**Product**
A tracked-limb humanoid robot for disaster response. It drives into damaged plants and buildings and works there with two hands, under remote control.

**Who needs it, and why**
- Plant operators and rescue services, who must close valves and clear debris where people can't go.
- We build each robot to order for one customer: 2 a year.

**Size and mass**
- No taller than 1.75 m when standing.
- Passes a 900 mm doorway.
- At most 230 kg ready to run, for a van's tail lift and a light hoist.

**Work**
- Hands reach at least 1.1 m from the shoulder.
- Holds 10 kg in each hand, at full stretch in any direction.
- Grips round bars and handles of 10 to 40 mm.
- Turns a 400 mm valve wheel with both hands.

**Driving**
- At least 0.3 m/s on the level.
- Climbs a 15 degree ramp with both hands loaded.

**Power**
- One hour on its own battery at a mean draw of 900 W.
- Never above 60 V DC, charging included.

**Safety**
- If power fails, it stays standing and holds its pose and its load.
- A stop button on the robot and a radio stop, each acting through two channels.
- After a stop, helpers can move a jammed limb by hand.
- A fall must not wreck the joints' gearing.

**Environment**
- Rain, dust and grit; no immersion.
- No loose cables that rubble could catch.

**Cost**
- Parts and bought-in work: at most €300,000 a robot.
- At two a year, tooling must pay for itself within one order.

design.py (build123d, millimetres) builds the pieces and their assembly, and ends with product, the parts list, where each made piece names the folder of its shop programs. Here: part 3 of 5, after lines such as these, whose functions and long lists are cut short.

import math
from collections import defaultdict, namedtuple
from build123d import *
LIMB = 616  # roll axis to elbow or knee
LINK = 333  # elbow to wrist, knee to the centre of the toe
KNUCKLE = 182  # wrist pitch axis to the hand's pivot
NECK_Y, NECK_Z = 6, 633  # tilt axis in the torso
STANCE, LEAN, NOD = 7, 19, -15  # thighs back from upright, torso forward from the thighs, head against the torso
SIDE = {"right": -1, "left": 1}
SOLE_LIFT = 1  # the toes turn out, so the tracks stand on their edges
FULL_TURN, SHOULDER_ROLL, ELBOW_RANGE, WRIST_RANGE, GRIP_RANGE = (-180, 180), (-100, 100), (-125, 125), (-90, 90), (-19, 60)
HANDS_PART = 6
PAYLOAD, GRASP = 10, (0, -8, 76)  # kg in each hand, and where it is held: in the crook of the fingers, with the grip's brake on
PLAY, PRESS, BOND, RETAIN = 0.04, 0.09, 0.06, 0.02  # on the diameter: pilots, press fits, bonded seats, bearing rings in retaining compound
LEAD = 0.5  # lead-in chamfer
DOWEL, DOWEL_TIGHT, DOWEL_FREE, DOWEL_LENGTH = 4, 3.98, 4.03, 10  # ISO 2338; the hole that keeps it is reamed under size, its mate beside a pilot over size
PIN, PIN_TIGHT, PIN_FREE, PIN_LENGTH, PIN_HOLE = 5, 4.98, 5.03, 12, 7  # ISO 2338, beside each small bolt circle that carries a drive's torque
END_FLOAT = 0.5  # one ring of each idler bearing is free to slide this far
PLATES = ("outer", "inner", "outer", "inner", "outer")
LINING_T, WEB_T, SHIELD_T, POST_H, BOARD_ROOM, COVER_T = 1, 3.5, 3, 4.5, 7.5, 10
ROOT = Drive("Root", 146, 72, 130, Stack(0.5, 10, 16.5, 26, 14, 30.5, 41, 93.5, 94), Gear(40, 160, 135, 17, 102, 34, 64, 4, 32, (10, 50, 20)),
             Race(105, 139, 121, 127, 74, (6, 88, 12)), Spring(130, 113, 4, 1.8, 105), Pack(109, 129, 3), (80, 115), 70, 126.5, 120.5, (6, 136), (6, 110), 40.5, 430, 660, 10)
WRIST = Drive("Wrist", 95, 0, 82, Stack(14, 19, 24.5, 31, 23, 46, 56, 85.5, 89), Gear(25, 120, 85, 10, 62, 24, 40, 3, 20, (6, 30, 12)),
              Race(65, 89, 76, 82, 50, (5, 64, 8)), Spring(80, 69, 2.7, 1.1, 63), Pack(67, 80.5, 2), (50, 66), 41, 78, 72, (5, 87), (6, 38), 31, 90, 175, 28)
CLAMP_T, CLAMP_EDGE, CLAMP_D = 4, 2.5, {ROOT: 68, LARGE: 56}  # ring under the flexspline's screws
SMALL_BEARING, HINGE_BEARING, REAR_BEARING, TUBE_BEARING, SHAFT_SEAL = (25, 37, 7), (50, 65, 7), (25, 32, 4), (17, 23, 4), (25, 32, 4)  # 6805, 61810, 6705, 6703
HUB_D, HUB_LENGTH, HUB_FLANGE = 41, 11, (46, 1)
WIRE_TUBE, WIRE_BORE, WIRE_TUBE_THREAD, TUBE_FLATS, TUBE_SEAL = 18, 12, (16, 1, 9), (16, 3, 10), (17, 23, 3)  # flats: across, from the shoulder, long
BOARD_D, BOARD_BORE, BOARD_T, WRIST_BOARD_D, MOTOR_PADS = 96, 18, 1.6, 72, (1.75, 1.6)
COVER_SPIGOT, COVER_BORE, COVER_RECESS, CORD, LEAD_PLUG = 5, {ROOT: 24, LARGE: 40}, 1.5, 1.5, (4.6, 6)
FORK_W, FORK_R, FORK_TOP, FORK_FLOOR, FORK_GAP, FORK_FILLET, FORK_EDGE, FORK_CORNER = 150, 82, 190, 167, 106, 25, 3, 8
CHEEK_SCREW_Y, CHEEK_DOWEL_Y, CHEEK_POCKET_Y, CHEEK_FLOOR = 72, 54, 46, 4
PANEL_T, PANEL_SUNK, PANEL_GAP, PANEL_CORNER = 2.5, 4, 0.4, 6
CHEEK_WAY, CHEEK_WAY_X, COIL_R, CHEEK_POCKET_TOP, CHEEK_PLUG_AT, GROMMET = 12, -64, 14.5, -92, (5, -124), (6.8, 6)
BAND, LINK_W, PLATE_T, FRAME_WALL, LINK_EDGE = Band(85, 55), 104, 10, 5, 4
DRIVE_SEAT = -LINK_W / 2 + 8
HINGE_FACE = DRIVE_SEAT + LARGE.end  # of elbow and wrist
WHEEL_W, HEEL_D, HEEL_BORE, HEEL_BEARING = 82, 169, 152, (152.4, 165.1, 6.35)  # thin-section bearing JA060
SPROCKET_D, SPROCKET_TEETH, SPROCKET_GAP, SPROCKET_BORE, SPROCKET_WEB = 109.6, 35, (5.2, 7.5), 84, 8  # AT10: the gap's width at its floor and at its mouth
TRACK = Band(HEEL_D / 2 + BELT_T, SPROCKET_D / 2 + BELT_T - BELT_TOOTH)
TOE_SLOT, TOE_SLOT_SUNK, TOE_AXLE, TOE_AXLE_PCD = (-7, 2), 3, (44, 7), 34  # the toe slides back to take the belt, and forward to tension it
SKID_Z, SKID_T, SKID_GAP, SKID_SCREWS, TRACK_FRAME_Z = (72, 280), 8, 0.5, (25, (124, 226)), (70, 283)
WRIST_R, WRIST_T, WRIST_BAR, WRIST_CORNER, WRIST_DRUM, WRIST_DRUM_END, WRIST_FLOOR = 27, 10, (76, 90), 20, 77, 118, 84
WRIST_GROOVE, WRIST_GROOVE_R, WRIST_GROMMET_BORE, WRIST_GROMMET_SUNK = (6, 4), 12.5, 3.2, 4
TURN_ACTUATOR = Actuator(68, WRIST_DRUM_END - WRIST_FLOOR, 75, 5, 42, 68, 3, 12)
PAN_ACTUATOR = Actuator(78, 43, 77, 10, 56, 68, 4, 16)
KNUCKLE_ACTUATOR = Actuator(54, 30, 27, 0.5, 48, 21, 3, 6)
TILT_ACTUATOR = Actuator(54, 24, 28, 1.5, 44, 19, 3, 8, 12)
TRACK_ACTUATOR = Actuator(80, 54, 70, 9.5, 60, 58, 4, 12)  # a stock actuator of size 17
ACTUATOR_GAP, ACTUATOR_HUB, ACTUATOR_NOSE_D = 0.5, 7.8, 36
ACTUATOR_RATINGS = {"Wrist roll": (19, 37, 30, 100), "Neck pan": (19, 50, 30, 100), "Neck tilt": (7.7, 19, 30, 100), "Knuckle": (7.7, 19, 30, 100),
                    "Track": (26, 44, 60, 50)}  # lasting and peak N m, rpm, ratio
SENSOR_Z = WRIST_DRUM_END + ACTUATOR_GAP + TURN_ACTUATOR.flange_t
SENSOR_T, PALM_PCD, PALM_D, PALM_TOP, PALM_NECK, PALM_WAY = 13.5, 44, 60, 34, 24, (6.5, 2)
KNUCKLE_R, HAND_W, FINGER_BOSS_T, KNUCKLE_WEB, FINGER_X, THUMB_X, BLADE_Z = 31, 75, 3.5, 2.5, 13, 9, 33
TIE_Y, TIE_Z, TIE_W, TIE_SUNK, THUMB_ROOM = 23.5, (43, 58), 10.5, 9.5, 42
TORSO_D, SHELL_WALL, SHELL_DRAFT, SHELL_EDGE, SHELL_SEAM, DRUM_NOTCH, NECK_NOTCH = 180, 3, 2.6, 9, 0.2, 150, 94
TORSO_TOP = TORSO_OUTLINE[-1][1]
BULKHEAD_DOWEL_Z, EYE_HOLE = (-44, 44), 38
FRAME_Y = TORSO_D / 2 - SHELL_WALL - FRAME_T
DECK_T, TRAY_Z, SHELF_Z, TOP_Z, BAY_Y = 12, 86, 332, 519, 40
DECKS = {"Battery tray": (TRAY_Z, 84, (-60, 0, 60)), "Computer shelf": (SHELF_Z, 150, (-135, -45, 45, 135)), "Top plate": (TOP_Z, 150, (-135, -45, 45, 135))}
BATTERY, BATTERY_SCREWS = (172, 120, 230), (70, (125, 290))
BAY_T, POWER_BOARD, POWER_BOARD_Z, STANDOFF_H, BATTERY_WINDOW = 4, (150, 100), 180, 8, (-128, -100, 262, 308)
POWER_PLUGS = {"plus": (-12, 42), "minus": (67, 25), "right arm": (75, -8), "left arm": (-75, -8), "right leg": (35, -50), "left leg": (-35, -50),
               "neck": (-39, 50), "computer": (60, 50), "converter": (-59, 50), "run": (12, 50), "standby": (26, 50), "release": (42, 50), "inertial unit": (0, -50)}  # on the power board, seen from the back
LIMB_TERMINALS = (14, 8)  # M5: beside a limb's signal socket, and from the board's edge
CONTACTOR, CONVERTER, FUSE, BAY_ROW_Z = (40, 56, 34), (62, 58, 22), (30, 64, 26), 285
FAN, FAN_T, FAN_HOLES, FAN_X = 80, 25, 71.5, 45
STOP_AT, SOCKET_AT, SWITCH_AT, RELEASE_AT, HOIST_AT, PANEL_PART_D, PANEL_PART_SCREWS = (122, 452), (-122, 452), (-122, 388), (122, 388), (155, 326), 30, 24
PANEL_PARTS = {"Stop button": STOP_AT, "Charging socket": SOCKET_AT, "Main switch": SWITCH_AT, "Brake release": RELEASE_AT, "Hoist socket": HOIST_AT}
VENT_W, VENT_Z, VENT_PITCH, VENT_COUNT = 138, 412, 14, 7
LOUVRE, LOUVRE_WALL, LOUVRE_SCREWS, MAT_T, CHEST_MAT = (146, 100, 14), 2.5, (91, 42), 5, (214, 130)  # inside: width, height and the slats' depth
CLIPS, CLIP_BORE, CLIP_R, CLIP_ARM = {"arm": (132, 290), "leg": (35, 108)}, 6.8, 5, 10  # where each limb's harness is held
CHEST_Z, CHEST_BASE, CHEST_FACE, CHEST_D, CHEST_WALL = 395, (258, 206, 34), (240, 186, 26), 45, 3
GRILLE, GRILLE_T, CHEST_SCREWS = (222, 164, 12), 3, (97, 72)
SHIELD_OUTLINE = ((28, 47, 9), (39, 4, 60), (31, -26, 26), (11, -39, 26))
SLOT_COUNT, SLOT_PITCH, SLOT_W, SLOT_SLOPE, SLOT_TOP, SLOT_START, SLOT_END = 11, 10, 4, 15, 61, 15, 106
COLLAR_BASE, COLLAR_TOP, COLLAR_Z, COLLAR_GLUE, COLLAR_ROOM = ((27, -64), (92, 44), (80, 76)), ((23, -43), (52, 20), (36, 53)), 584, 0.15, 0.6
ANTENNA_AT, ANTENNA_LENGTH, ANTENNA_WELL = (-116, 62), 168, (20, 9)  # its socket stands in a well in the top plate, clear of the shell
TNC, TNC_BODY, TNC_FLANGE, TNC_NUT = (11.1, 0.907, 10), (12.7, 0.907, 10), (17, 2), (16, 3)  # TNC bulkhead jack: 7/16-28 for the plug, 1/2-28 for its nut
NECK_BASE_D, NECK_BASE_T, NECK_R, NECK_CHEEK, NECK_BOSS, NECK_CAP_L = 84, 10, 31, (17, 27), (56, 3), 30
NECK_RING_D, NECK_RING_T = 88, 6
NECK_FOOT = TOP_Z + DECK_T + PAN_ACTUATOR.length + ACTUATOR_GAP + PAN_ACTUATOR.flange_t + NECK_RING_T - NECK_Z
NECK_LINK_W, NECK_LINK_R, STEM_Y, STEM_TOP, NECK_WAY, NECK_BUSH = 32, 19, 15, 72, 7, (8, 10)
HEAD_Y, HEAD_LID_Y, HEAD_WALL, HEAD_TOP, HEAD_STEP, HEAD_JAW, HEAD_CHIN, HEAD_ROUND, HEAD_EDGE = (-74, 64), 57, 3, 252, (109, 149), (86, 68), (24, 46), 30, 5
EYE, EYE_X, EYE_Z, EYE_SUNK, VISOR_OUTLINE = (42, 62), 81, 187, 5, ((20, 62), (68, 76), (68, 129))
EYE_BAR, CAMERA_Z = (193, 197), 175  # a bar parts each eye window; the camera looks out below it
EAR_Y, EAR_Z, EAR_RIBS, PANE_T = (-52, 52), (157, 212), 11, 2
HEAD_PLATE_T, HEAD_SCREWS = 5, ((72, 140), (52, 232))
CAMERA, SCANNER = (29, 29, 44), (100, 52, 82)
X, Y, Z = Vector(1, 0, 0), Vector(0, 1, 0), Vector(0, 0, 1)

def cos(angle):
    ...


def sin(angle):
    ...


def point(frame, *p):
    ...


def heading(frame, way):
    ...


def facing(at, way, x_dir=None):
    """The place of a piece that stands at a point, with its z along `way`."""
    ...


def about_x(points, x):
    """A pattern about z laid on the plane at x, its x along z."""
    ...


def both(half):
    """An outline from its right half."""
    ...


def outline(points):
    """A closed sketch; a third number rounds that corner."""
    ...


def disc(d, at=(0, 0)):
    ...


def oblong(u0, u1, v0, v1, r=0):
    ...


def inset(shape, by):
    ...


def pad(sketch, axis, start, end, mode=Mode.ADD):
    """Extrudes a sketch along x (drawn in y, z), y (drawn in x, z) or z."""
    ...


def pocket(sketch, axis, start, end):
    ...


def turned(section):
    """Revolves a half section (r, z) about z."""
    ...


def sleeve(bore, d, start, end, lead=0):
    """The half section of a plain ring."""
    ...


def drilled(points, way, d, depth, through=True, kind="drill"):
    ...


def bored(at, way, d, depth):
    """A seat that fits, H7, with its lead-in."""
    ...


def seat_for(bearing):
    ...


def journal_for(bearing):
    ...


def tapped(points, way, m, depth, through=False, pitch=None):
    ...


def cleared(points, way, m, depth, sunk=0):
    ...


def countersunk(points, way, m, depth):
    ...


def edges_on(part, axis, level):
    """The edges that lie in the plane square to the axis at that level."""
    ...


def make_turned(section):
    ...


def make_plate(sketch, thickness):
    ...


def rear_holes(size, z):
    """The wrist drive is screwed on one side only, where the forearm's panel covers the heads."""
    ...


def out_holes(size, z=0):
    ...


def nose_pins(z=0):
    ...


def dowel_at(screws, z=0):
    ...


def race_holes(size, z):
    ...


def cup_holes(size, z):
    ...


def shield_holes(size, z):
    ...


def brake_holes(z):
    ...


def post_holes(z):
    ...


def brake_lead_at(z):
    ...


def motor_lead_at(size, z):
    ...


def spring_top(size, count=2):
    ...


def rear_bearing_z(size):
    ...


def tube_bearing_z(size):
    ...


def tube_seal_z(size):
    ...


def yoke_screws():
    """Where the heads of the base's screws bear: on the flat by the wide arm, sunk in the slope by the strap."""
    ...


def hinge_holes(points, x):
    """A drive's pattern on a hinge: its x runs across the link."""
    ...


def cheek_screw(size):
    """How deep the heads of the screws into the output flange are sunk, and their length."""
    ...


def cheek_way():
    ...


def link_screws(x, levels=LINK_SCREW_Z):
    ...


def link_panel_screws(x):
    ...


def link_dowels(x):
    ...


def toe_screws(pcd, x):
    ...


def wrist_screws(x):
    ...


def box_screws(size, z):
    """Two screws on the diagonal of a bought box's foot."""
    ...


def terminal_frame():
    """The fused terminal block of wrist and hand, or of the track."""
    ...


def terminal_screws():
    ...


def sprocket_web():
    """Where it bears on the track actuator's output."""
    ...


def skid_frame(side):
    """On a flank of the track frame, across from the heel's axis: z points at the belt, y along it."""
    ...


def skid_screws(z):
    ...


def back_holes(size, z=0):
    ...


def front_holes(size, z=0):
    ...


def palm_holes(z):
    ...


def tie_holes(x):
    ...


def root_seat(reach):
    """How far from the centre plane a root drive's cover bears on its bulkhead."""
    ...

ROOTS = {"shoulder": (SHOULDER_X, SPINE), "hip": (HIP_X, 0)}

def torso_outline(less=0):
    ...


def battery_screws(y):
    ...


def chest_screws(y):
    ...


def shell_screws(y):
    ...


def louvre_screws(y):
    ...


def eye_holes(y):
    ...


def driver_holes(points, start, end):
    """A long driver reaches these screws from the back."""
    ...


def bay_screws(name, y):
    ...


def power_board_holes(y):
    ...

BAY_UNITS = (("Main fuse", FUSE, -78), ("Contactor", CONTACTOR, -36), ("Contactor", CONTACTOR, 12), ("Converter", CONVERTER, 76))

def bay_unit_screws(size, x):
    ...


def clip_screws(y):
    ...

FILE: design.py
def make_bay_plate():
    """Behind the battery; it carries the power board, contactors, fuse and converter."""
    (low, narrow, _), (high, wide, _), back = DECKS["Battery tray"], DECKS["Computer shelf"], BAY_Y + BAY_T
    with BuildPart() as plate:
        pad(outline(both([(narrow, low, 5), (narrow, POWER_BOARD_Z - POWER_BOARD[1] / 2 - 5, 20), (wide, BAY_ROW_Z - 30, 20), (wide, high + DECK_T, 5)])), Y, BAY_Y, back)
        cleared(bay_screws("Battery tray", back) + bay_screws("Computer shelf", back), Y, 5, BAY_T)
        tapped(power_board_holes(back) + clip_screws(back), Y, 3, BAY_T, through=True)
        driver_holes([p for p in chest_screws(0) if p.Z < CHEST_Z], BAY_Y, back)
        pocket(oblong(*BATTERY_WINDOW, 6), Y, BAY_Y, back)
        for _, size, x in BAY_UNITS:
            countersunk(bay_unit_screws(size, x), -Y, 4, BAY_T)
    return plate.part


def make_box(size):
    """A bought unit in a case, standing on z = 0."""
    with BuildPart() as box:
        pad(oblong(-size[0] / 2, size[0] / 2, -size[1] / 2, size[1] / 2, 3), Z, 0, size[2])
        tapped(box_screws(size, 0), -Z, 4, 10)
    return box.part


def make_battery():
    (width, depth, height), foot = BATTERY, TRAY_Z + DECK_T + 0.5
    with BuildPart() as pack:
        pad(oblong(-width / 2, width / 2, foot, foot + height, 5), Y, -FRAME_Y, depth - FRAME_Y)
        tapped(battery_screws(-FRAME_Y), -Y, 6, 13)
    return pack.part


def make_fan():
    with BuildPart() as fan:
        pad(oblong(-FAN / 2, FAN / 2, -FAN / 2, FAN / 2, 4), Z, 0, FAN_T)
        pocket(disc(FAN - 4), Z, 0, FAN_T)
        pad(disc(32), Z, 0, FAN_T - 2)
        with BuildSketch(), PolarLocations(FAN / 4, 7):
            Rectangle(FAN / 2 - 1, 8)
        extrude(amount=3)
        cleared([Vector(s * FAN_HOLES / 2, t * FAN_HOLES / 2, FAN_T) for s in (-1, 1) for t in (-1, 1)], Z, 4, FAN_T)
    return fan.part


def make_panel_part(name):
    """Stop button, charging or hoist socket, main switch or brake release: a block behind the back plate, and a round front through plate and shell."""
    r = PANEL_PART_D / 2
    front = {"Stop button": [(r - 5, 14), (r - 5, 18), (r, 18), (r, 26, 3), (0, 28)],
             "Charging socket": [(r, 12, 1), (r - 3, 12), (r - 3, 2), (0, 2)],
             "Hoist socket": [(r, 12, 1), (r - 5, 12), (r - 5, 4), (0, 4)],
             "Main switch": [(r, 12, 1), (r - 3, 12), (r - 3, 8), (r - 5, 8), (r - 5, 11), (0, 11)],
             "Brake release": [(r, 12, 1), (r - 5, 12), (r - 5, 24, 1), (0, 24)]}[name]
    with BuildPart() as part:
        pad(oblong(-16, 16, -PANEL_PART_SCREWS - 6, PANEL_PART_SCREWS + 6, 3), Z, -30, 0)
        turned([(0, 0), (r, 0), *front])
        tapped([Vector(0, s * PANEL_PART_SCREWS, 0) for s in (-1, 1)], Z, 4, 9)
    return part.part


def make_eye_bolt():
    with BuildPart() as eye:
        turned([(0, -17), (4, -17, 0.6), (4, 0), (10, 0), (10, 3), (6, 7), (0, 7)])
        with Locations((0, 0, 18)):
            Torus(14, 4, rotation=(0, 90, 0))
    return eye.part


def make_standoff():
    with BuildPart() as standoff:
        with BuildSketch():
            RegularPolygon(2.75, 6, major_radius=False)
        extrude(amount=STANDOFF_H)
        pad(disc(3), Z, -4, 0)
        tapped([Vector(0, 0, STANDOFF_H)], Z, 3, 5.5)
    return standoff.part


def make_cable_clip():
    """Its screw at the origin; the harness runs along y."""
    with BuildPart() as clip:
        pad(disc(2 * CLIP_R, (-CLIP_ARM, CLIP_R)), Y, -4.5, 4.5)
        pad(oblong(-CLIP_ARM, 4.5, -4.5, 4.5), Z, 0, BOARD_T)
        pocket(disc(CLIP_BORE, (-CLIP_ARM, CLIP_R)), Y, -4.5, 4.5)
        cleared([Vector(0, 0, BOARD_T)], Z, 3, BOARD_T)
    return clip.part


def limb_terminals(limb):
    """Plus and minus, on either side of the limb's signal socket."""
    (u, v), (beside, behind) = POWER_PLUGS[limb], LIMB_TERMINALS
    s = math.copysign(1, u)
    return [(u - s * behind, v + k * beside) if "arm" in limb else (u + s * k * beside, v + behind) for k in (-1, 1)]


def make_power_board():
    terminals = [POWER_PLUGS["plus"], POWER_PLUGS["minus"], *(p for side in SIDE for limb in ("arm", "leg") for p in limb_terminals(f"{side} {limb}"))]
    with BuildPart() as board:
        pad(oblong(-POWER_BOARD[0] / 2, POWER_BOARD[0] / 2, -POWER_BOARD[1] / 2, POWER_BOARD[1] / 2), Z, 0, BOARD_T)
        drilled([Vector(p.X, p.Z - POWER_BOARD_Z, BOARD_T) for p in power_board_holes(0)], Z, 3.2, BOARD_T)
        drilled([Vector(*p, BOARD_T) for p in terminals], Z, 5.3, BOARD_T)
    return board.part


# ================================================================ torso skin

def shell_body(side, less=0):
    """The solid that a half shell's outside, or with `less` its inside, encloses."""
    depth = TORSO_D / 2 - SHELL_SEAM - less
    with BuildPart() as body:
        extrude(Plane.XZ.offset(-side * SHELL_SEAM) * torso_outline(less), -side * depth, taper=SHELL_DRAFT)
        fillet(edges_on(body, Y, side * (TORSO_D / 2 - less)), SHELL_EDGE - less)
    return body.part


def vent_slots():
    return [oblong(-VENT_W / 2, VENT_W / 2, z - 3.5, z + 3.5, 3.4) for z in (VENT_Z + VENT_PITCH * (k - VENT_COUNT // 2) for k in range(VENT_COUNT))]


def make_louvre():
    """It holds the filter mat over the air inlet in the back, and its slats shed rain."""
    (width, height, slats), wall, (x, y) = LOUVRE, LOUVRE_WALL, LOUVRE_SCREWS
    with BuildPart() as louvre:
        pad(oblong(-x - 7, x + 7, -height / 2 - wall, height / 2 + wall, 4), Z, 0, wall)
        pad(oblong(-width / 2 - wall, width / 2 + wall, -height / 2 - wall, height / 2 + wall, wall), Z, 0, MAT_T + slats)
        pocket(oblong(-width / 2, width / 2, -height / 2, height / 2), Z, 0, MAT_T + slats)
        for k in range(VENT_COUNT):
            top = height / 2 + wall - k * VENT_PITCH
            pad(outline([(top, MAT_T), (top - wall, MAT_T), (top - wall - VENT_PITCH, MAT_T + slats), (top - VENT_PITCH, MAT_T + slats)]), X, -width / 2, width / 2)
        cleared([Vector(s * x, t * y, wall) for s in (-1, 1) for t in (-1, 1)], Z, 4, wall)
    return louvre.part


def make_filter_mat(size):
    return make_plate(oblong(-size[0] / 2, size[0] / 2, -size[1] / 2, size[1] / 2), MAT_T)


def make_torso_shell(side):
    outer, inner = side * TORSO_D / 2, side * (TORSO_D / 2 - SHELL_WALL)
    with BuildPart() as shell:
        add(shell_body(side))
        add(shell_body(side, SHELL_WALL), mode=Mode.SUBTRACT)
        for reach, z in ROOTS.values():
            for s in (-1, 1):
                pocket(disc(DRUM_NOTCH, (0, z)), X, s * root_seat(reach), s * (root_seat(reach) + 30))
        pocket(disc(NECK_NOTCH), Z, TOP_Z, TORSO_TOP + 1)
        if side < 0:
            pocket(oblong(-FAN_X - FAN / 2 - 2, FAN_X + FAN / 2 + 2, CHEST_Z - FAN / 2 - 2, CHEST_Z + FAN / 2 + 2, 4), Y, inner, outer)
            cleared(chest_screws(outer), -Y, 5, SHELL_WALL)
        else:
            for slot in vent_slots():
                pocket(slot, Y, inner, outer)
            for at in PANEL_PARTS.values():
                pocket(disc(PANEL_PART_D + 3, at), Y, inner, outer)
            for p in eye_holes(outer):  # it comes off over the eye bolts, while the robot hangs from them
                pocket(disc(EYE_HOLE, (p.X, p.Z)), Y, inner, outer)
            cleared(shell_screws(outer) + louvre_screws(outer), Y, 5, SHELL_WALL)
            drilled([Vector(*ANTENNA_AT, TORSO_TOP)], Z, 18, 8)
    return shell.part


def chest_outline(size, less=0):
    return oblong(less - size[0] / 2, size[0] / 2 - less, less - size[1] / 2, size[1] / 2 - less, size[2] - less)


def chest_posts(z):
    return [Vector(p.X, p.Z - CHEST_Z, z) for p in chest_screws(0)]


def make_chest_module():
    """Its back on z = 0, y up the chest."""
    seat = CHEST_D - GRILLE_T
    with BuildPart() as module:
        loft([chest_outline(CHEST_BASE), Pos(0, 0, CHEST_D) * chest_outline(CHEST_FACE)])
        fillet(edges_on(module, Z, CHEST_D), 5)
        loft([chest_outline(CHEST_BASE, CHEST_WALL), Pos(0, 0, seat - CHEST_WALL) * chest_outline(CHEST_FACE, CHEST_WALL)], mode=Mode.SUBTRACT)
        pocket(chest_outline(GRILLE, -0.4), Z, seat, CHEST_D)
        pocket(chest_outline(GRILLE, 3), Z, 0, CHEST_D)
    return module.part


def make_chest_grille():
    """Eleven slanted slots each side of the shield, which a groove outlines."""
    seat = CHEST_D - GRILLE_T
    shield = outline(both(SHIELD_OUTLINE))
    with BuildSketch() as slots:
        for k in range(SLOT_COUNT):
            top, drop = SLOT_TOP - k * SLOT_PITCH, (SLOT_END - SLOT_START) * sin(SLOT_SLOPE) / cos(SLOT_SLOPE)
            for s in (-1, 1):
                add(outline([(s * SLOT_END, top + SLOT_W / 2), (s * SLOT_END, top - SLOT_W / 2), (s * SLOT_START, top - drop - SLOT_W / 2), (s * SLOT_START, top - drop + SLOT_W / 2)]))
        add(inset(shield, -5), mode=Mode.SUBTRACT)
        wide = [f for f in slots.faces() if f.bounding_box().size.X > 30]
    with BuildPart() as grille:
        pad(chest_outline(GRILLE), Z, seat, CHEST_D)
        for face in wide:
            pocket(face, Z, seat, CHEST_D)
        pocket(inset(shield, -1.5) - inset(shield, 1.5), Z, CHEST_D - 1.8, CHEST_D)
        for p in chest_posts(0):
            pad(disc(12, (p.X, p.Y)), Z, 0, seat)
        drilled(chest_posts(0), -Z, 5, 12, kind="insert")
    return grille.part


def make_collar(side):
    """Round the neck's foot, in halves that come off with their shells; the front one has the strap that runs down to the chest module."""
    foot, front, module_top = TORSO_TOP + COLLAR_GLUE, -TORSO_D / 2, CHEST_Z + CHEST_BASE[1] / 2 + 0.5
    strap_side = outline([(COLLAR_TOP[0][1] + 6, COLLAR_Z), (COLLAR_TOP[0][1], COLLAR_Z), (-86, 563, 8), (front - 30, module_top - 5.5), (front, module_top), (COLLAR_TOP[0][1] + 6, module_top)])
    with BuildPart() as collar:
        loft([Pos(0, 0, foot) * outline(both(COLLAR_BASE)), Pos(0, 0, COLLAR_Z) * outline(both(COLLAR_TOP))], ruled=True)
        pad(outline(both(COLLAR_BASE)), Z, foot - 6, foot)
        if side < 0:
            with BuildPart():
                pad(strap_side, X, -30, 30)
                pad(outline(both([(29, module_top - 10), (22, 560), (22, COLLAR_Z)])), Y, -TORSO_D, 0, Mode.INTERSECT)
            pocket(oblong(-2 * COLLAR_ROOM, TORSO_D, 0, foot), X, -TORSO_D, TORSO_D)
        add(shell_body(side, -COLLAR_GLUE).translate(Y * side * COLLAR_ROOM), mode=Mode.SUBTRACT)
        pocket(disc(PAN_ACTUATOR.case + 1, (0, NECK_Y)), Z, 0, COLLAR_Z)
        pocket(oblong(NECK_Y + side * SHELL_SEAM, -side * TORSO_D * 2, 0, COLLAR_Z), X, -TORSO_D, TORSO_D)
    return collar.part


def make_antenna_socket():
    """Its flange lies on the floor of its well, at z = 0. The lead is crimped to its tail."""
    (d, flange), (plug, _, high), (body, _, low) = TNC_FLANGE, TNC, TNC_BODY
    return make_turned([(0, -low), (body / 2, -low, LEAD), (body / 2, 0), (d / 2, 0), (d / 2, flange), (plug / 2, flange), (plug / 2, flange + high, LEAD), (0, flange + high)])


def make_antenna_nut():
    with BuildPart() as nut:
        with BuildSketch():
            RegularPolygon(TNC_NUT[0] / 2, 6, major_radius=False)
            Circle(TNC_BODY[0] / 2, mode=Mode.SUBTRACT)
        extrude(amount=TNC_NUT[1])
    return nut.part


def make_antenna():
    """Its TNC plug screws onto the socket, down to the flange at z = 0; the lead doesn't turn with it."""
    foot, (d, _, deep) = TORSO_TOP - TOP_Z - DECK_T - 1 + ANTENNA_WELL[1] - TNC_FLANGE[1], TNC
    tip = foot + ANTENNA_LENGTH
    with BuildPart() as antenna:
        turned([(0, deep + 1), (d / 2, deep + 1), (d / 2, 0), (8, 0, LEAD), (8, foot), (22, foot), (14, foot + 28, 2), (7.5, foot + 28), (2.5, tip - 2), (0, tip - 2)])
        with Locations((0, 0, tip)):
            Sphere(4.5)
    return antenna.part


# ================================================================ neck and head

def neck_ring_section():
    return sleeve(PAN_ACTUATOR.bore + 2, NECK_RING_D, 0, NECK_RING_T, LEAD)


def make_neck_ring():
    with BuildPart() as ring:
        turned(neck_ring_section())
        cleared(front_holes(PAN_ACTUATOR, NECK_RING_T), Z, PAN_ACTUATOR.screw, NECK_RING_T)
    return ring.part

def make_neck_fork():
    (inner, outer), (boss, high), top = NECK_CHEEK, NECK_BOSS, NECK_FOOT + NECK_BASE_T
    with BuildSketch() as cheek:
        Circle(NECK_R)
        add(oblong(-NECK_R, NECK_R, top, 0))
    with BuildPart() as fork:
        pad(disc(NECK_BASE_D), Z, NECK_FOOT, top)
        for side in (-1, 1):
            pad(cheek.sketch, X, side * inner, side * outer)
            pad(disc(boss + PRESS), X, side * outer, side * (outer + high))
        countersunk(front_holes(PAN_ACTUATOR, top), Z, PAN_ACTUATOR.screw, NECK_BASE_T)
        # the tilt actuator at +x, the idler bearing and the harness at -x
        pocket(disc(ACTUATOR_NOSE_D + 0.2), X, inner, outer + high)
        tapped(about_x(back_holes(TILT_ACTUATOR), outer + high), X, TILT_ACTUATOR.screw, 9)
        pocket(disc(SMALL_BEARING[1] - 4), X, -inner, -outer - high)
        bored(X * (-outer - high), -X, seat_for(SMALL_BEARING), outer + high - inner - 1)
        pocket(oblong(-(inner + outer + NECK_WAY) / 2, 6, -NECK_WAY / 2, NECK_WAY / 2, 3.2), Z, NECK_FOOT, NECK_FOOT + 6)
        drilled([Vector(-(inner + outer) / 2, 0, NECK_FOOT)], -Z, NECK_WAY, -NECK_FOOT - 23, through=False)
        drilled([Vector(-outer - high, 0, -23.5)], -X, 6.5, 9, kind="flat")
    return fork.part


def head_plate_screws(y):
    return [Vector(s * 9, y, STEM_TOP - 9) for s in (-1, 1)]


def make_neck_link():
    half = NECK_LINK_W / 2
    with BuildSketch() as side:
        Circle(NECK_LINK_R)
        add(oblong(-STEM_Y, STEM_Y, 0, STEM_TOP))
        fillet(side.vertices().filter_by(lambda v: 1 < v.Y < NECK_LINK_R), 7)
    with BuildPart() as link:
        pad(side.sketch, X, -half, half)
        drilled([Vector(half, 0, 0)], X, 10, NECK_LINK_W)
        cleared(about_x(front_holes(TILT_ACTUATOR), half), X, TILT_ACTUATOR.screw, NECK_LINK_W)
        drilled([Vector(0, 0, STEM_TOP)], Z, NECK_WAY + 0.5, STEM_TOP - 3)
        tapped(head_plate_screws(STEM_Y), Y, 5, 12)
    return link.part


def neck_axle_section():
    r, bore = journal_for(SMALL_BEARING) / 2, NECK_BUSH[1] / 2
    return [(bore, 0, 0.3), (r + 1.5, 0), (r + 1.5, 2), (r, 2), (r, 2 + SMALL_BEARING[2], LEAD), (bore, 2 + SMALL_BEARING[2], 0.3)]


def make_neck_axle():
    with BuildPart() as axle:
        turned(neck_axle_section())
        cleared(front_holes(TILT_ACTUATOR), -Z, TILT_ACTUATOR.screw, 2 + SMALL_BEARING[2])
    return axle.part


def make_neck_bush():
    bore, d, top = *NECK_BUSH, 2 + SMALL_BEARING[2]
    return make_turned([(bore / 2, 0), (d / 2 + 0.05, 0), (d / 2 + 0.05, top), (d / 2 + 1, top), (d / 2 + 1, top + 1), (bore / 2, top + 1, 0.5)])


def neck_cap_section():
    bore = NECK_BOSS[0] / 2
    return [(bore, 0, LEAD), (NECK_R, 0, 0.3), (NECK_R, NECK_CAP_L, 1.5), (0, NECK_CAP_L), (0, NECK_CAP_L - 2), (bore, NECK_CAP_L - 2)]


def make_neck_cap():
    return make_turned(neck_cap_section())


def head_screws(y):
    return [Vector(s * x, y, z) for x, z in HEAD_SCREWS for s in (-1, 1)]


def head_sensors():
    """Name, size and place of what looks out of the windows; each is screwed to the head plate."""
    ahead = lambda x, z: facing((x, STEM_Y, z), -Y, X)
    return [("Camera", CAMERA, ahead(-EYE_X, CAMERA_Z)), ("Camera", CAMERA, ahead(EYE_X, CAMERA_Z)), ("Laser scanner", SCANNER, ahead(0, STEM_TOP + 3 + SCANNER[1] / 2))]


def make_head_plate():
    back, (low, high) = STEM_Y + HEAD_PLATE_T, HEAD_SCREWS
    with BuildPart() as plate:
        pad(outline(both([(17, STEM_TOP - 18, 4), (56, 76, 6), (low[0] + 6, low[1] - 8, 6), (low[0] + 6, 154, 6), (EYE_X + 18, 159, 4), (EYE_X + 18, 208, 6), (high[0] + 8, high[1] + 8, 6)])), Y, STEM_Y, back)
        pocket(oblong(-52, 52, 136, 218, 10), Y, STEM_Y, back)
        cleared(head_plate_screws(back), Y, 5, HEAD_PLATE_T)
        cleared(head_screws(back) + [point(at, p) for _, size, at in head_sensors() for p in box_screws(size, -HEAD_PLATE_T)], Y, 4, HEAD_PLATE_T)
    return plate.part


def make_camera():
    with BuildPart() as camera:
        add(make_box(CAMERA))
        turned([(0, CAMERA[2]), (11, CAMERA[2]), (11, CAMERA[2] + 12), (14, CAMERA[2] + 15), (14, CAMERA[2] + 36), (12, CAMERA[2] + 36), (0, CAMERA[2] + 34)])
    return camera.part


def head_body(less=0):
    """A wide brow over a narrow jaw, round at the crown and blended at its front edges."""
    (wide, step), (narrow, jaw), (chin, low), (front, back) = HEAD_STEP, HEAD_JAW, HEAD_CHIN, HEAD_Y
    face = outline(both([(chin - less / 5, low + less, 10), (narrow - less, jaw + less * 0.7, 7 - less), (narrow - less, step + less, 2 + less), (wide - less, step + less, 6 - less), (wide - less, HEAD_TOP - less, HEAD_ROUND - less)]))
    with BuildPart() as body:
        pad(face, Y, front + less, back - less)
        pad(outline([(front + less, 0), (back - less, 0), (back - less, HEAD_TOP + 1 - less), (front + less, HEAD_TOP + 1 - less, HEAD_ROUND - less)]), X, -wide, wide, Mode.INTERSECT)
        pad(outline(both([(wide - less, front + less, HEAD_EDGE - less), (wide - less, back - less)])), Z, 0, HEAD_TOP, Mode.INTERSECT)
        for s in (-1, 1):  # the jaw's front corners are bevelled
            pocket(outline([(s * (narrow - 9 - less * 1.4), front - 1), (s * (wide + 1), front - 1), (s * (wide + 1), front + wide - narrow + 9 + less * 1.4)]), Z, 0, step + less)
    return body.part


def eye_outline(s, less=0):
    return oblong(s * EYE_X - EYE[0] / 2 + less, s * EYE_X + EYE[0] / 2 - less, EYE_Z - EYE[1] / 2 + less, EYE_Z + EYE[1] / 2 - less, 4)


def pane_outline(s, upper, less=0):
    low, high = (EYE_BAR[1], EYE_Z + EYE[1] / 2) if upper else (EYE_Z - EYE[1] / 2, EYE_BAR[0])
    return oblong(s * EYE_X - EYE[0] / 2 + less, s * EYE_X + EYE[0] / 2 - less, low + less, high - less, 4)


def visor_outline(less=0):
    shape = outline([(*p, 6) for p in both(VISOR_OUTLINE)])
    return inset(shape, less) if less else shape


def ear_outline(less=0):
    return oblong(EAR_Y[0] + less, EAR_Y[1] - less, EAR_Z[0] + less, EAR_Z[1] - less, 3)


def stem_slot(less=0):
    return oblong(less - NECK_LINK_W / 2 - 2, NECK_LINK_W / 2 + 2 - less, -STEM_Y - 1, HEAD_Y[1])


def make_head_shell():
    (wide, step), (narrow, _), front = HEAD_STEP, HEAD_JAW, HEAD_Y[0]
    with BuildPart() as shell:
        add(head_body())
        for s in (-1, 1):  # gussets under the brow
            pad(outline([(s * (narrow - 1), step + 1), (s * (wide - 3), step + 1), (s * (wide - 3), step), (s * narrow, step - 46), (s * (narrow - 1), step - 46)]), Y, -3, 11)
        with BuildPart(mode=Mode.SUBTRACT):
            add(head_body(HEAD_WALL))
            for s in (-1, 1):  # frames behind the eye windows
                pocket(eye_outline(s, -2.5), Y, front, front + EYE_SUNK + 2)
            for p in head_screws(0):
                pocket(disc(11, (p.X, p.Z)), Y, front, STEM_Y)
                pocket(oblong(p.X - 1.5, p.X + 1.5, p.Z, HEAD_TOP) if p.Z > step else oblong(p.X, math.copysign(narrow, p.X), p.Z - 1.5, p.Z + 1.5), Y, front, STEM_Y)
        pocket(oblong(-2 * wide, 2 * wide, 0, 2 * HEAD_TOP), Y, HEAD_LID_Y, HEAD_Y[1])
        pocket(stem_slot(), Z, 0, STEM_TOP)
        for s in (-1, 1):
            pocket(eye_outline(s), Y, front, front + 1)
            for upper in (False, True):
                pocket(pane_outline(s, upper), Y, front, front + EYE_SUNK)
                pocket(pane_outline(s, upper, 3), Y, front, front + EYE_SUNK + 2)
            pocket(ear_outline(), X, s * wide, s * (wide - 1.5))
            pocket(ear_outline(4), X, s * wide, s * (wide - HEAD_WALL))
        pocket(visor_outline(), Y, front, front + PANE_T)
        pocket(visor_outline(3), Y, front, front + HEAD_WALL)
        drilled(head_screws(STEM_Y), Y, 5, 12, kind="insert")
    return shell.part


def make_head_back():
    seam, plate = HEAD_LID_Y + 0.3, STEM_Y + HEAD_PLATE_T
    with BuildPart() as lid:
        add(head_body())
        add(head_body(HEAD_WALL), mode=Mode.SUBTRACT)
        pocket(oblong(-200, 200, 0, 2 * HEAD_TOP), Y, HEAD_Y[0], seam)
        pad(oblong(-NECK_LINK_W / 2 - 1.6, NECK_LINK_W / 2 + 1.6, HEAD_CHIN[1], HEAD_CHIN[1] + HEAD_WALL), Y, STEM_Y + 1, seam)
        for p in head_screws(0):
            pad(disc(12, (p.X, p.Z)), Y, plate, HEAD_Y[1] - HEAD_WALL)
        cleared(head_screws(HEAD_Y[1]), Y, 4, HEAD_Y[1] - plate, sunk=HEAD_Y[1] - plate - 5)
    return lid.part


def make_camera_window(upper=False):
    return make_plate(pane_outline(0, upper, 0.3), PANE_T)


def make_scanner_window():
    return make_plate(visor_outline(0.3), PANE_T)


def make_ear_grille():
    """The ribbed patch on the side of the brow: it vents the cameras."""
    pitch = (EAR_Y[1] - EAR_Y[0] - 8) / EAR_RIBS
    with BuildPart() as grille:
        pad(ear_outline(0.3), Z, 0, PANE_T)
        for k in range(1, EAR_RIBS):
            y = EAR_Y[0] + 4 + k * pitch
            pocket(oblong(y - 1.5, y + 1.5, EAR_Z[0] + 5, EAR_Z[1] - 5, 1.4), Z, 0, PANE_T)
    return grille.part


# ================================================================ layout and order of assembly

CAP, CONE, BUTTON = "ISO4762", "ISO10642", "ISO7380"
# The thread lock is a dry patch on the screw, which does plastics no harm
SCREW_NAMES = {CAP: "Cap screw M{}x{}, thread lock", CONE: "Countersunk screw M{}x{}, thread lock", BUTTON: "Button screw M{}x{}"}
HIPS = Pos(0, 0, SOLE_LIFT + TRACK.hub) * Rot(-STANCE, 0, 0) * Pos(0, 0, LIMB)
TORSO = HIPS * Rot(LEAN, 0, 0)
NECK = TORSO * Pos(0, NECK_Y, NECK_Z)
HEAD = NECK * Rot(NOD, 0, 0)

ARM = ("shoulder pitch", "shoulder roll", "arm twist", "elbow"), ("shoulder", "arm yoke", "upper arm", "forearm")  # joints, and the bodies that they move
LEG = ("hip pitch", "hip roll", "thigh twist", "knee"), ("hip", "leg yoke", "thigh", "lower leg")

PLACES, BODIES, SCREWS = defaultdict(list), defaultdict(list, torso=[]), {}
JOINS, JOINTS, COUPLES, DRIVES, TOOLS, WHEELS = [], [], [], [], [], []
Seat = namedtuple("Seat", "body frame")  # a frame that moves with a body
MODULES, LINKS = {}, {}  # the seats of each drive's case and output by its joint, and of the pieces that the harness passes


def xyz(vector):
    return [round(c, 5) for c in vector]


def shifted(seat, place):
    return Seat(seat.body, seat.frame * place)


def place(piece, seat):
    """Sets a copy down and gives its name."""
    PLACES[piece].append(seat.frame)
    BODIES[seat.body].append(f"{piece}-{len(PLACES[piece])}")
    return BODIES[seat.body][-1]


class Bench:
    """A sub-assembly: its pieces in the order in which they go in. Each way is given in the frame of the piece's seat."""

    def __init__(self, name, piece=None, seat=None):
        self.name, self.steps = name, []
        if piece:
            self.first = place(piece, seat)
            self.steps.append({"put": [self.first]})

    def put(self, copies, seat, way, travel):
        self.steps.append({"put": copies, "from": xyz(heading(seat.frame, way)), "travel": travel})

    def fit(self, piece, seat, way, travel, join=None, to=None):
        copy = place(piece, seat)
        self.put([copy], seat, way, travel)
        if join:
            JOINS.append([copy, to, join])
        return copy

    def unit(self, pieces, seats, way, travel):
        """The fixed and the moving part of a bought unit."""
        copies = [place(piece, seat) for piece, seat in zip(pieces, seats)]
        self.put(copies, seats[0], way, travel)
        return copies

    def bearing(self, name, outer, inner, way, travel):
        return self.unit((f"Bearing {name} outer ring", f"Bearing {name} inner ring"), (outer, inner), way, travel)

    def row(self, piece, seat, points, way, travel):
        copies = [place(piece, shifted(seat, facing(p, way))) for p in points]
        self.put(copies, seat, way, travel)
        return copies

    def screws(self, standard, m, length, seat, points, way, deep=0):
        name = SCREW_NAMES[standard].format(m, length)
        SCREWS[name] = f"{standard} M{m}x{length}"
        self.row(name, seat, points, way, length + deep + 2)

    def pressed(self, piece, seat, points, way, to):
        JOINS.extend([copy, to, "press"] for copy in self.row(piece, seat, points, way, 12))

    def dowels(self, seat, points, way, to):
        self.pressed("Dowel", seat, [p - way * DOWEL_LENGTH / 2 for p in points], way, to)

    def pins(self, seat, points, way, to):
        self.pressed("Drive pin", seat, [p - way * PIN_LENGTH / 2 for p in points], way, to)

    def mount(self, group, seat, way, travel):
        self.steps.append({"group": group.name, "steps": group.steps})
        self.put(["@" + group.name], seat, way, travel)

    def by_path(self, seat, *moves):
        """The last step takes several straight moves, from its place outward."""
        self.steps[-1] = {"put": self.steps[-1]["put"], "path": [xyz(heading(seat.frame, move)) for move in moves]}


def retain(rings, *seats):
    """Retaining compound: on the outer ring, and with a second seat on the inner one too."""
    JOINS.extend([ring, seat, "glue"] for ring, seat in zip(rings, seats))


def hinge(name, on, moves, seat, limits=None, pose=0, **more):
    """A hinge about the seat's z. Its limits count from the straight limb, its range from the pose."""
    joint = {"name": name, "type": "hinge", "on": on, "moves": moves, "at": xyz(seat.frame.position), "axis": xyz(heading(seat.frame, Z)), **more}
    JOINTS.append({**joint, "range": [round(end - pose, 1) for end in limits]} if limits else joint)


def drum_drive(size, joint, case, output, covered=True):
    """One drive module, built on a bench of its own. Gives the bench and the output flange's copy."""
    kind, stack, rotor = size.name, size.stack, Seat(joint + " rotor", case.frame)
    up = lambda seat, z: shifted(seat, Pos(0, 0, z))
    down = lambda seat, z: shifted(seat, Pos(0, 0, z) * Rot(180, 0, 0))
    front_z, back = size.stator_z + HUB_FLANGE[1] - SMALL_BEARING[2], stack.shield + SHIELD_T

    hub = Bench(joint + " hub", "Shaft hub", up(case, size.stator_z))
    hub.fit("Shaft seal", down(case, size.stator_z - HUB_LENGTH + SHAFT_SEAL[2]), Z, 6, "press", hub.first)  # each seal's lip points at the grease

    spindle = Bench(joint + " spindle", "Root motor shaft" if size is ROOT else "Motor shaft", rotor)
    magnets = spindle.fit(f"{kind} rotor", rotor, Z, 36, "glue", spindle.first)
    front = spindle.bearing("6805", up(case, front_z), up(rotor, front_z), -Z, 22)
    spindle.fit("Tube seal", down(rotor, tube_seal_z(size) + TUBE_SEAL[2]), -Z, 10, "press", spindle.first)

    shield = Bench(joint + " shield", f"{kind} end shield", case)
    shield.fit("Wave spring", up(case, rear_bearing_z(size) + REAR_BEARING[2]), -Z, 8)
    rear = shield.bearing("6705", up(case, rear_bearing_z(size)), up(rotor, rear_bearing_z(size)), -Z, 6)
    shield.unit((f"{kind} brake", f"{kind} brake disc"), (case, rotor), -Z, 6)
    shield.screws(CONE, 3, 6, case, brake_holes(back), Z)
    shield.pressed("Motor plug", case, motor_lead_at(size, back), Z, shield.first)
    shield.pressed("Brake plug", case, brake_lead_at(back), Z, shield.first)

    flange = Bench(joint + " output", f"{kind} output flange", output)
    race, outer = Bench(joint + " bearing", f"{kind} output bearing inner ring", output), place(f"{kind} output bearing outer ring", case)
    race.steps[0]["put"].append(outer)
    race.fit(f"{kind} lip seal", case, -Z, 6, "press", outer)
    flange.mount(race, output, Z, 12)
    if size is WRIST:
        flange.screws(CONE, size.race.screws[0], 10, output, race_holes(size, stack.front), -Z)
    else:
        flange.screws(CAP, size.race.screws[0], 10, output, race_holes(size, size.race.screws[0] + 0.5), -Z)
    tube = flange.fit(f"{kind} wire tube", output, Z, 12, "glue", flange.first)
    cup, heads = flange.fit(f"{kind} flexspline", output, Z, 90), stack.hub + size.gear.boss_t + CLAMP_T * (size in CLAMP_D)
    if size in CLAMP_D:
        flange.fit(f"{kind} clamp ring", output, Z, 86)
    flange.screws(CAP, *size.gear.screws[::2], output, cup_holes(size, heads), Z, deep=size.gear.length)

    # The circular spline, with its hub and the inner plates, is drawn fast to the housing; in a fall it slips
    drive = Bench(joint + " drive", f"{kind} housing", case)
    drive.mount(hub, case, Z, 56)
    JOINS.append([hub.first, drive.first, "glue"])
    stator = drive.fit(f"{kind} stator", case, Z, 46, "glue", drive.first)
    drive.mount(spindle, case, Z, 64)
    drive.mount(shield, case, Z, 36)
    drive.screws(CAP, 3, 8, case, shield_holes(size, back), Z)
    drive.fit("Motor encoder ring", up(rotor, stack.shield), Z, 16, "glue", spindle.first)
    drive.fit(f"{kind} clutch lining", up(case, size.web_z - LINING_T), -Z, 42, "glue", drive.first)
    generator = drive.fit(f"{kind} wave generator", rotor, -Z, 42, "glue", spindle.first)
    drive.fit(f"{kind} circular spline", case, -Z, 42)
    drive.fit(f"{kind} clutch hub", case, -Z, 28)
    for k, plate in reversed(list(enumerate(PLATES))):
        drive.fit(f"{kind} {plate} plate", up(case, size.pack_z + k * LINING_T), -Z, 22)
    drive.fit(f"{kind} clutch ring", case, -Z, 24)
    drive.fit(f"{kind} clutch shim", case, -Z, 12)
    drive.fit(f"{kind} clutch spring", down(case, 2 * spring_top(size, 1)), Z, 12)
    drive.fit(f"{kind} clutch spring", case, -Z, 8)
    drive.mount(flange, output, -Z, 78)
    drive.drum = {"housing": drive.first, "gear ring": drive.fit(f"{kind} gear ring", case, -Z, 62)}
    retain(drive.bearing("6703", up(rotor, tube_bearing_z(size)), up(output, tube_bearing_z(size)), Z, 22)[1:], tube)
    drive.fit("Output encoder ring", up(output, stack.shield), Z, 12, "glue", tube)
    drive.fit("Wrist servo driver" if size is WRIST else "Driver board", up(case, size.board_z), Z, 12)
    drive.screws(CAP, 3, 8, case, post_holes(size.board_z + BOARD_T), Z)
    if covered:
        cover = drive.cover = Bench(joint + " cover", f"{kind} drive cover", case)
        cover.fit(f"{kind} O-ring", up(case, size.end - COVER_SPIGOT / 2), -Z, 6)
        drive.mount(cover, case, Z, 8)

    retain(front, hub.first, spindle.first)
    retain(rear[1:], spindle.first)
    hinge(rotor.body, case.body, rotor.body, case)
    COUPLES.append({"follows": rotor.body, "drive": joint, "ratio": size.gear.ratio, "between": [generator, cup], "unit": True})
    DRIVES.append({"joint": joint, "by": [stator, magnets], "rated": size.rated, "peak": size.peak, "speed": 6 * size.rpm, "brake": True})
    MODULES[joint] = size, case, output
    return drive, flange.first


def actuator(bench, kind, joint, case, output, travel, way=Z):
    rated, peak, rpm, _ = ACTUATOR_RATINGS[kind]
    parts = bench.unit((f"{kind} actuator case", f"{kind} actuator output"), (case, output), way, travel)
    DRIVES.append({"joint": joint, "by": parts, "rated": rated, "peak": peak, "speed": 6 * rpm, "brake": True})
    MODULES[joint] = kind, case, output
    return parts[0]


def panels(bench, piece, seat, half, screws):
    """A dark panel in each side face."""
    for side in (-1, 1):
        bench.fit(piece, shifted(seat, facing((side * (half - PANEL_SUNK), 0, 0), X * side, Y * side)), Z, 8)
        bench.screws(CONE, 3, 8, seat, screws(side * (half - PANEL_SUNK + PANEL_T)), X * side)


def yoke_bolts(bench, seat, through):
    """`through`: the cover that lies between the yoke and the threads."""
    bench.screws(CAP, 6, 65 + through, seat, [p for p in yoke_screws() if p.Y > 0], Z)
    bench.screws(CAP, 6, 30 + through, seat, [p for p in yoke_screws() if p.Y < 0], Z)


def hand(side, wrist, turn):
    """Wrist fork, roll actuator, force sensor, palm and three fingers."""
    name = lambda what: f"{side} {what}"
    spun = Seat(name("palm"), wrist.frame * Rot(0, 0, turn))
    palm = shifted(spun, Pos(0, 0, KNUCKLE))
    fingers, middle = Seat(name("fingers"), palm.frame), Seat(name("middle finger"), palm.frame)
    sensor, floor = shifted(spun, Pos(0, 0, SENSOR_Z)), Pos(0, 0, WRIST_FLOOR)
    cup = lambda s: facing((s * (ACTUATOR_GAP + KNUCKLE_WEB), 0, 0), X * s, Z)
    jaw = lambda s: shifted(fingers, Pos(s * (FINGER_X + HAND_W / 2) / 2, 0, 0))
    knuckle_screws = lambda holes, x: about_x(holes(KNUCKLE_ACTUATOR), x)

    heel = Bench(name("heel"), "Palm", palm)
    heel.fit("Force sensor", sensor, -Z, 6)
    heel.screws(CAP, 4, 16, sensor, palm_holes(4.5), -Z)

    grip = Bench(name("gripper"), "Middle finger", middle)
    grip.fit("Thumb pad", middle, Y, 24, "glue", grip.first)
    actuator(grip, "Knuckle", name("grip"), shifted(middle, cup(1)), shifted(fingers, cup(1)), 34)
    grip.screws(CONE, 3, 8, middle, knuckle_screws(back_holes, ACTUATOR_GAP), -X)
    grip.fit("Finger pad", jaw(1), -Y, 16, "glue", grip.fit("Tie finger", fingers, X, 52))
    grip.screws(CONE, 3, 8, fingers, knuckle_screws(front_holes, HAND_W / 2), X)

    bench = Bench(name("hand"), "Wrist fork", wrist)
    case = actuator(bench, "Wrist roll", name("wrist roll"), shifted(wrist, floor), shifted(spun, floor), 38)
    bench.screws(CONE, 5, 16, wrist, back_holes(TURN_ACTUATOR, WRIST_BAR[0]), -Z)
    retain(bench.unit(("Slip ring case", "Slip ring rotor"), (shifted(wrist, floor), shifted(spun, floor)), -Z, 45), case)
    bench.mount(heel, palm, Z, 6)
    bench.screws(CAP, 3, 12, sensor, front_holes(TURN_ACTUATOR, SENSOR_T - 6), Z, deep=80)
    actuator(bench, "Knuckle", name("wrist bend"), shifted(palm, cup(-1)), shifted(fingers, cup(-1)), 40)
    bench.screws(CONE, 3, 8, palm, knuckle_screws(back_holes, -ACTUATOR_GAP), X)
    bench.fit("Finger pad", jaw(-1), -Y, 16, "glue", bench.fit("Outer finger", fingers, -X, 32))
    bench.screws(CONE, 3, 8, fingers, knuckle_screws(front_holes, -HAND_W / 2), -X)
    bench.mount(grip, fingers, X, 54)
    bench.screws(CAP, 5, 25, fingers, tie_holes(TIE_SUNK - HAND_W / 2), -X, deep=TIE_SUNK)

    LINKS.update({name("wrist"): wrist, name("palm"): palm})
    across = shifted(palm, facing((0, 0, 0), X))
    hinge(name("wrist roll"), wrist.body, palm.body, spun, FULL_TURN)
    hinge(name("wrist bend"), palm.body, fingers.body, across, WRIST_RANGE)
    hinge(name("grip"), fingers.body, middle.body, across, GRIP_RANGE, after={f"{arm} shoulder roll": -HANDS_PART for arm in SIDE})
    TOOLS.append({"on": grip.first, "at": xyz(point(palm.frame, GRASP)), "payload_kg": PAYLOAD})
    return bench


def track_wheels(bench, side, link, drum):
    """Toe sprocket on its actuator, and heel wheel on the knee drive's drum. Gives their copies."""
    inner, across = LINK_W / 2 - PLATE_T, lambda seat, x, z=0, s=1: shifted(seat, facing((x, 0, z), X * s, Z))
    toe, heel, web = Seat(f"{side} toe", link.frame), Seat(f"{side} heel", link.frame), sprocket_web() + SPROCKET_WEB
    actuator(bench, "Track", f"{side} track", across(link, -inner, LINK), across(toe, -inner, LINK), 6)
    bench.screws(BUTTON, 5, 10, link, toe_screws(TRACK_ACTUATOR.back_pcd, PANEL_SUNK + TOE_SLOT_SUNK - LINK_W / 2), -X)
    sprocket = Bench(toe.body, "Toe sprocket", across(toe, 0, LINK))
    retain(sprocket.bearing("61805 V", across(toe, web, LINK, -1), across(link, web, LINK, -1), -Z, 20), sprocket.first)
    bench.mount(sprocket, link, X, 68)
    bench.screws(CAP, TRACK_ACTUATOR.screw, 16, across(toe, 0, LINK), front_holes(TRACK_ACTUATOR, web), Z)

    wheel = Bench(heel.body, "Heel wheel", across(heel, 0))
    rings = [wheel.bearing("JA060", across(heel, s * WHEEL_W / 2, 0, -s), across(link, s * WHEEL_W / 2, 0, -s), -Z, 9) for s in (-1, 1)]
    retain(rings[0], wheel.first, bench.fit("Heel ring", across(link, -inner), Z, 112, "glue", drum["housing"]))
    bench.mount(wheel, link, X, 112)
    retain(rings[1], wheel.first, bench.fit("Heel ring", across(link, inner, 0, -1), -Z, 34, "glue", drum["gear ring"]))
    hinge(f"{side} track", link.body, toe.body, across(link, 0, LINK, -1))
    hinge(heel.body, link.body, heel.body, across(link, 0, 0, -1))
    WHEELS.append([f"{side} track", sprocket.first])
    return wheel.first, sprocket.first


def end_link(side, joint, size, fork, link, pose):
    """Forearm or lower leg, with its drives, between the fork's two cheeks."""
    kind, name = "Forearm" if pose else "Lower leg", lambda what: f"{side} {what}"
    face, (sunk, screw), inner = DRIVE_SEAT + size.end, cheek_screw(size), LINK_W / 2 - PLATE_T
    axis = facing((face, 0, 0), -X, -Y)
    idler = lambda seat, z=0: shifted(seat, facing((-LINK_W / 2, 0, z), X))
    drive, flange = drum_drive(size, joint, shifted(link, axis), shifted(fork, axis), covered=False)

    bench = Bench(link.body, f"{kind} seat plate", link)
    bench.fit("Terminal block", shifted(link, terminal_frame()), Z, 6)
    bench.screws(CONE, 4, 12, link, terminal_screws(), -X)
    if not pose:
        potting = place("Knee potting", link)
        bench.steps.append({"put": [potting], "in_place": "poured"})  # the drive is set down on it while it is wet
        JOINS.append([potting, bench.first, "glue"])
    bench.mount(drive, link, X, 6)
    bench.screws(CONE, size.rear_screws[0], 20, link, hinge_holes(rear_holes(size, 0), -LINK_W / 2), -X)
    if pose:
        wrist = Seat(name("wrist"), link.frame * Pos(0, 0, LINK) * Rot(pose.wrist, 0, 0))
        tip = facing((HINGE_FACE, 0, 0), -X, Z)
        wrist_drive, nose = drum_drive(WRIST, name("wrist pitch"), shifted(link, Pos(0, 0, LINK) * tip), shifted(wrist, tip), covered=False)
        wrist_drive.pressed("Wrist grommet", shifted(wrist, tip), [Z * WRIST_GROMMET_SUNK], -Z, nose)
        bench.mount(wrist_drive, link, X, 6)
        bench.screws(CONE, WRIST.rear_screws[0], 16, link, wrist_screws(PANEL_SUNK - LINK_W / 2), -X)
        hinge(name("wrist pitch"), link.body, wrist.body, shifted(wrist, facing((0, 0, 0), X)), WRIST_RANGE, pose.wrist)
    else:
        wheels = track_wheels(bench, side, link, drive.drum)
    frame = Bench(link.body + " frame", "Link frame" if pose else "Track frame", link)
    for s in (-1, 1):
        frame.dowels(link, link_dowels(s * (inner - 1)), X * s, frame.first)
        if not pose:
            frame.fit("Skid", shifted(link, skid_frame(s)), Z, 6)
            frame.screws(CAP, 4, 8, shifted(link, skid_frame(s)), skid_screws(SKID_T - 5), Z)
    bench.mount(frame, link, X, 115)
    bench.screws(CONE, 5, 16, link, link_screws(PANEL_SUNK - LINK_W / 2), -X)
    lid = Bench(link.body + " open plate", f"{kind} open plate", link)
    if not pose:
        belt = place("Track belt", link)
        bench.steps.append({"put": [belt], "in_place": "wound"})  # its guide is walked into the grooves while the toe is slid back
        COUPLES.append({"follows": name("heel"), "drive": name("track"), "between": list(wheels), "belt": belt})
        lid.fit("Toe axle", shifted(link, facing((inner, 0, LINK), -X, Z)), Z, 6)
        lid.screws(BUTTON, 5, 10, link, toe_screws(TOE_AXLE_PCD, LINK_W / 2 - PANEL_SUNK - TOE_SLOT_SUNK), X)
    bench.mount(lid, link, X, 25)
    bench.screws(CONE, 5, 16, link, link_screws(LINK_W / 2 - PANEL_SUNK), X)
    panels(bench, f"{kind} panel", link, LINK_W / 2, link_panel_screws)

    cheek, race = Bench(joint + " idler cheek", "Idler cheek", fork), Pos(0, 0, -END_FLOAT)
    axle = cheek.fit("Hinge axle", shifted(fork, facing((-FORK_GAP / 2, 0, 0), X)), Z, 10, "press", cheek.first)
    retain(cheek.bearing("61810", shifted(idler(link), race), shifted(idler(fork), race), Z, 10)[1:], axle)
    cheek.pressed("Grommet", fork, cheek_way(), -Z, cheek.first)
    cheek.fit("Limb plug", shifted(fork, facing((-FORK_GAP / 2 - CHEEK_FLOOR, *CHEEK_PLUG_AT), -X, Y)), Z, 20, "glue", cheek.first)
    bench.mount(cheek, fork, -X, 12)
    bench.dowels(fork, hinge_holes(dowel_at(size.out_screws), face), X, flange)
    bench.fit("Elbow cheek" if pose else "Knee cheek", fork, X, 20)
    bench.screws(CAP, size.out_screws[0], screw, fork, hinge_holes(out_holes(size), FORK_W / 2 - sunk), X)
    if pose:
        outer = HINGE_FACE + WRIST_T
        rings = bench.bearing("6805", idler(link, LINK), idler(wrist), -Z, 10)
        gripper = hand(side, wrist, pose.turn)
        bench.mount(gripper, wrist, Z, 90)
        bench.fit("Wrist axle", shifted(wrist, facing((-outer, 0, 0), X)), -Z, 28, "press", gripper.first)
        retain(rings, bench.first)
        bench.pins(wrist, about_x(nose_pins(), HINGE_FACE), X, nose)
        bench.steps[-1]["travel"] = WRIST_T + PIN_LENGTH
        bench.screws(CONE, WRIST.out_screws[0], 20, wrist, about_x(out_holes(WRIST), outer), X)
        for s in (-1, 1):
            bench.fit("Wrist cap", shifted(wrist, facing((s * outer, 0, 0), X * s)), Z, 8)
    return bench
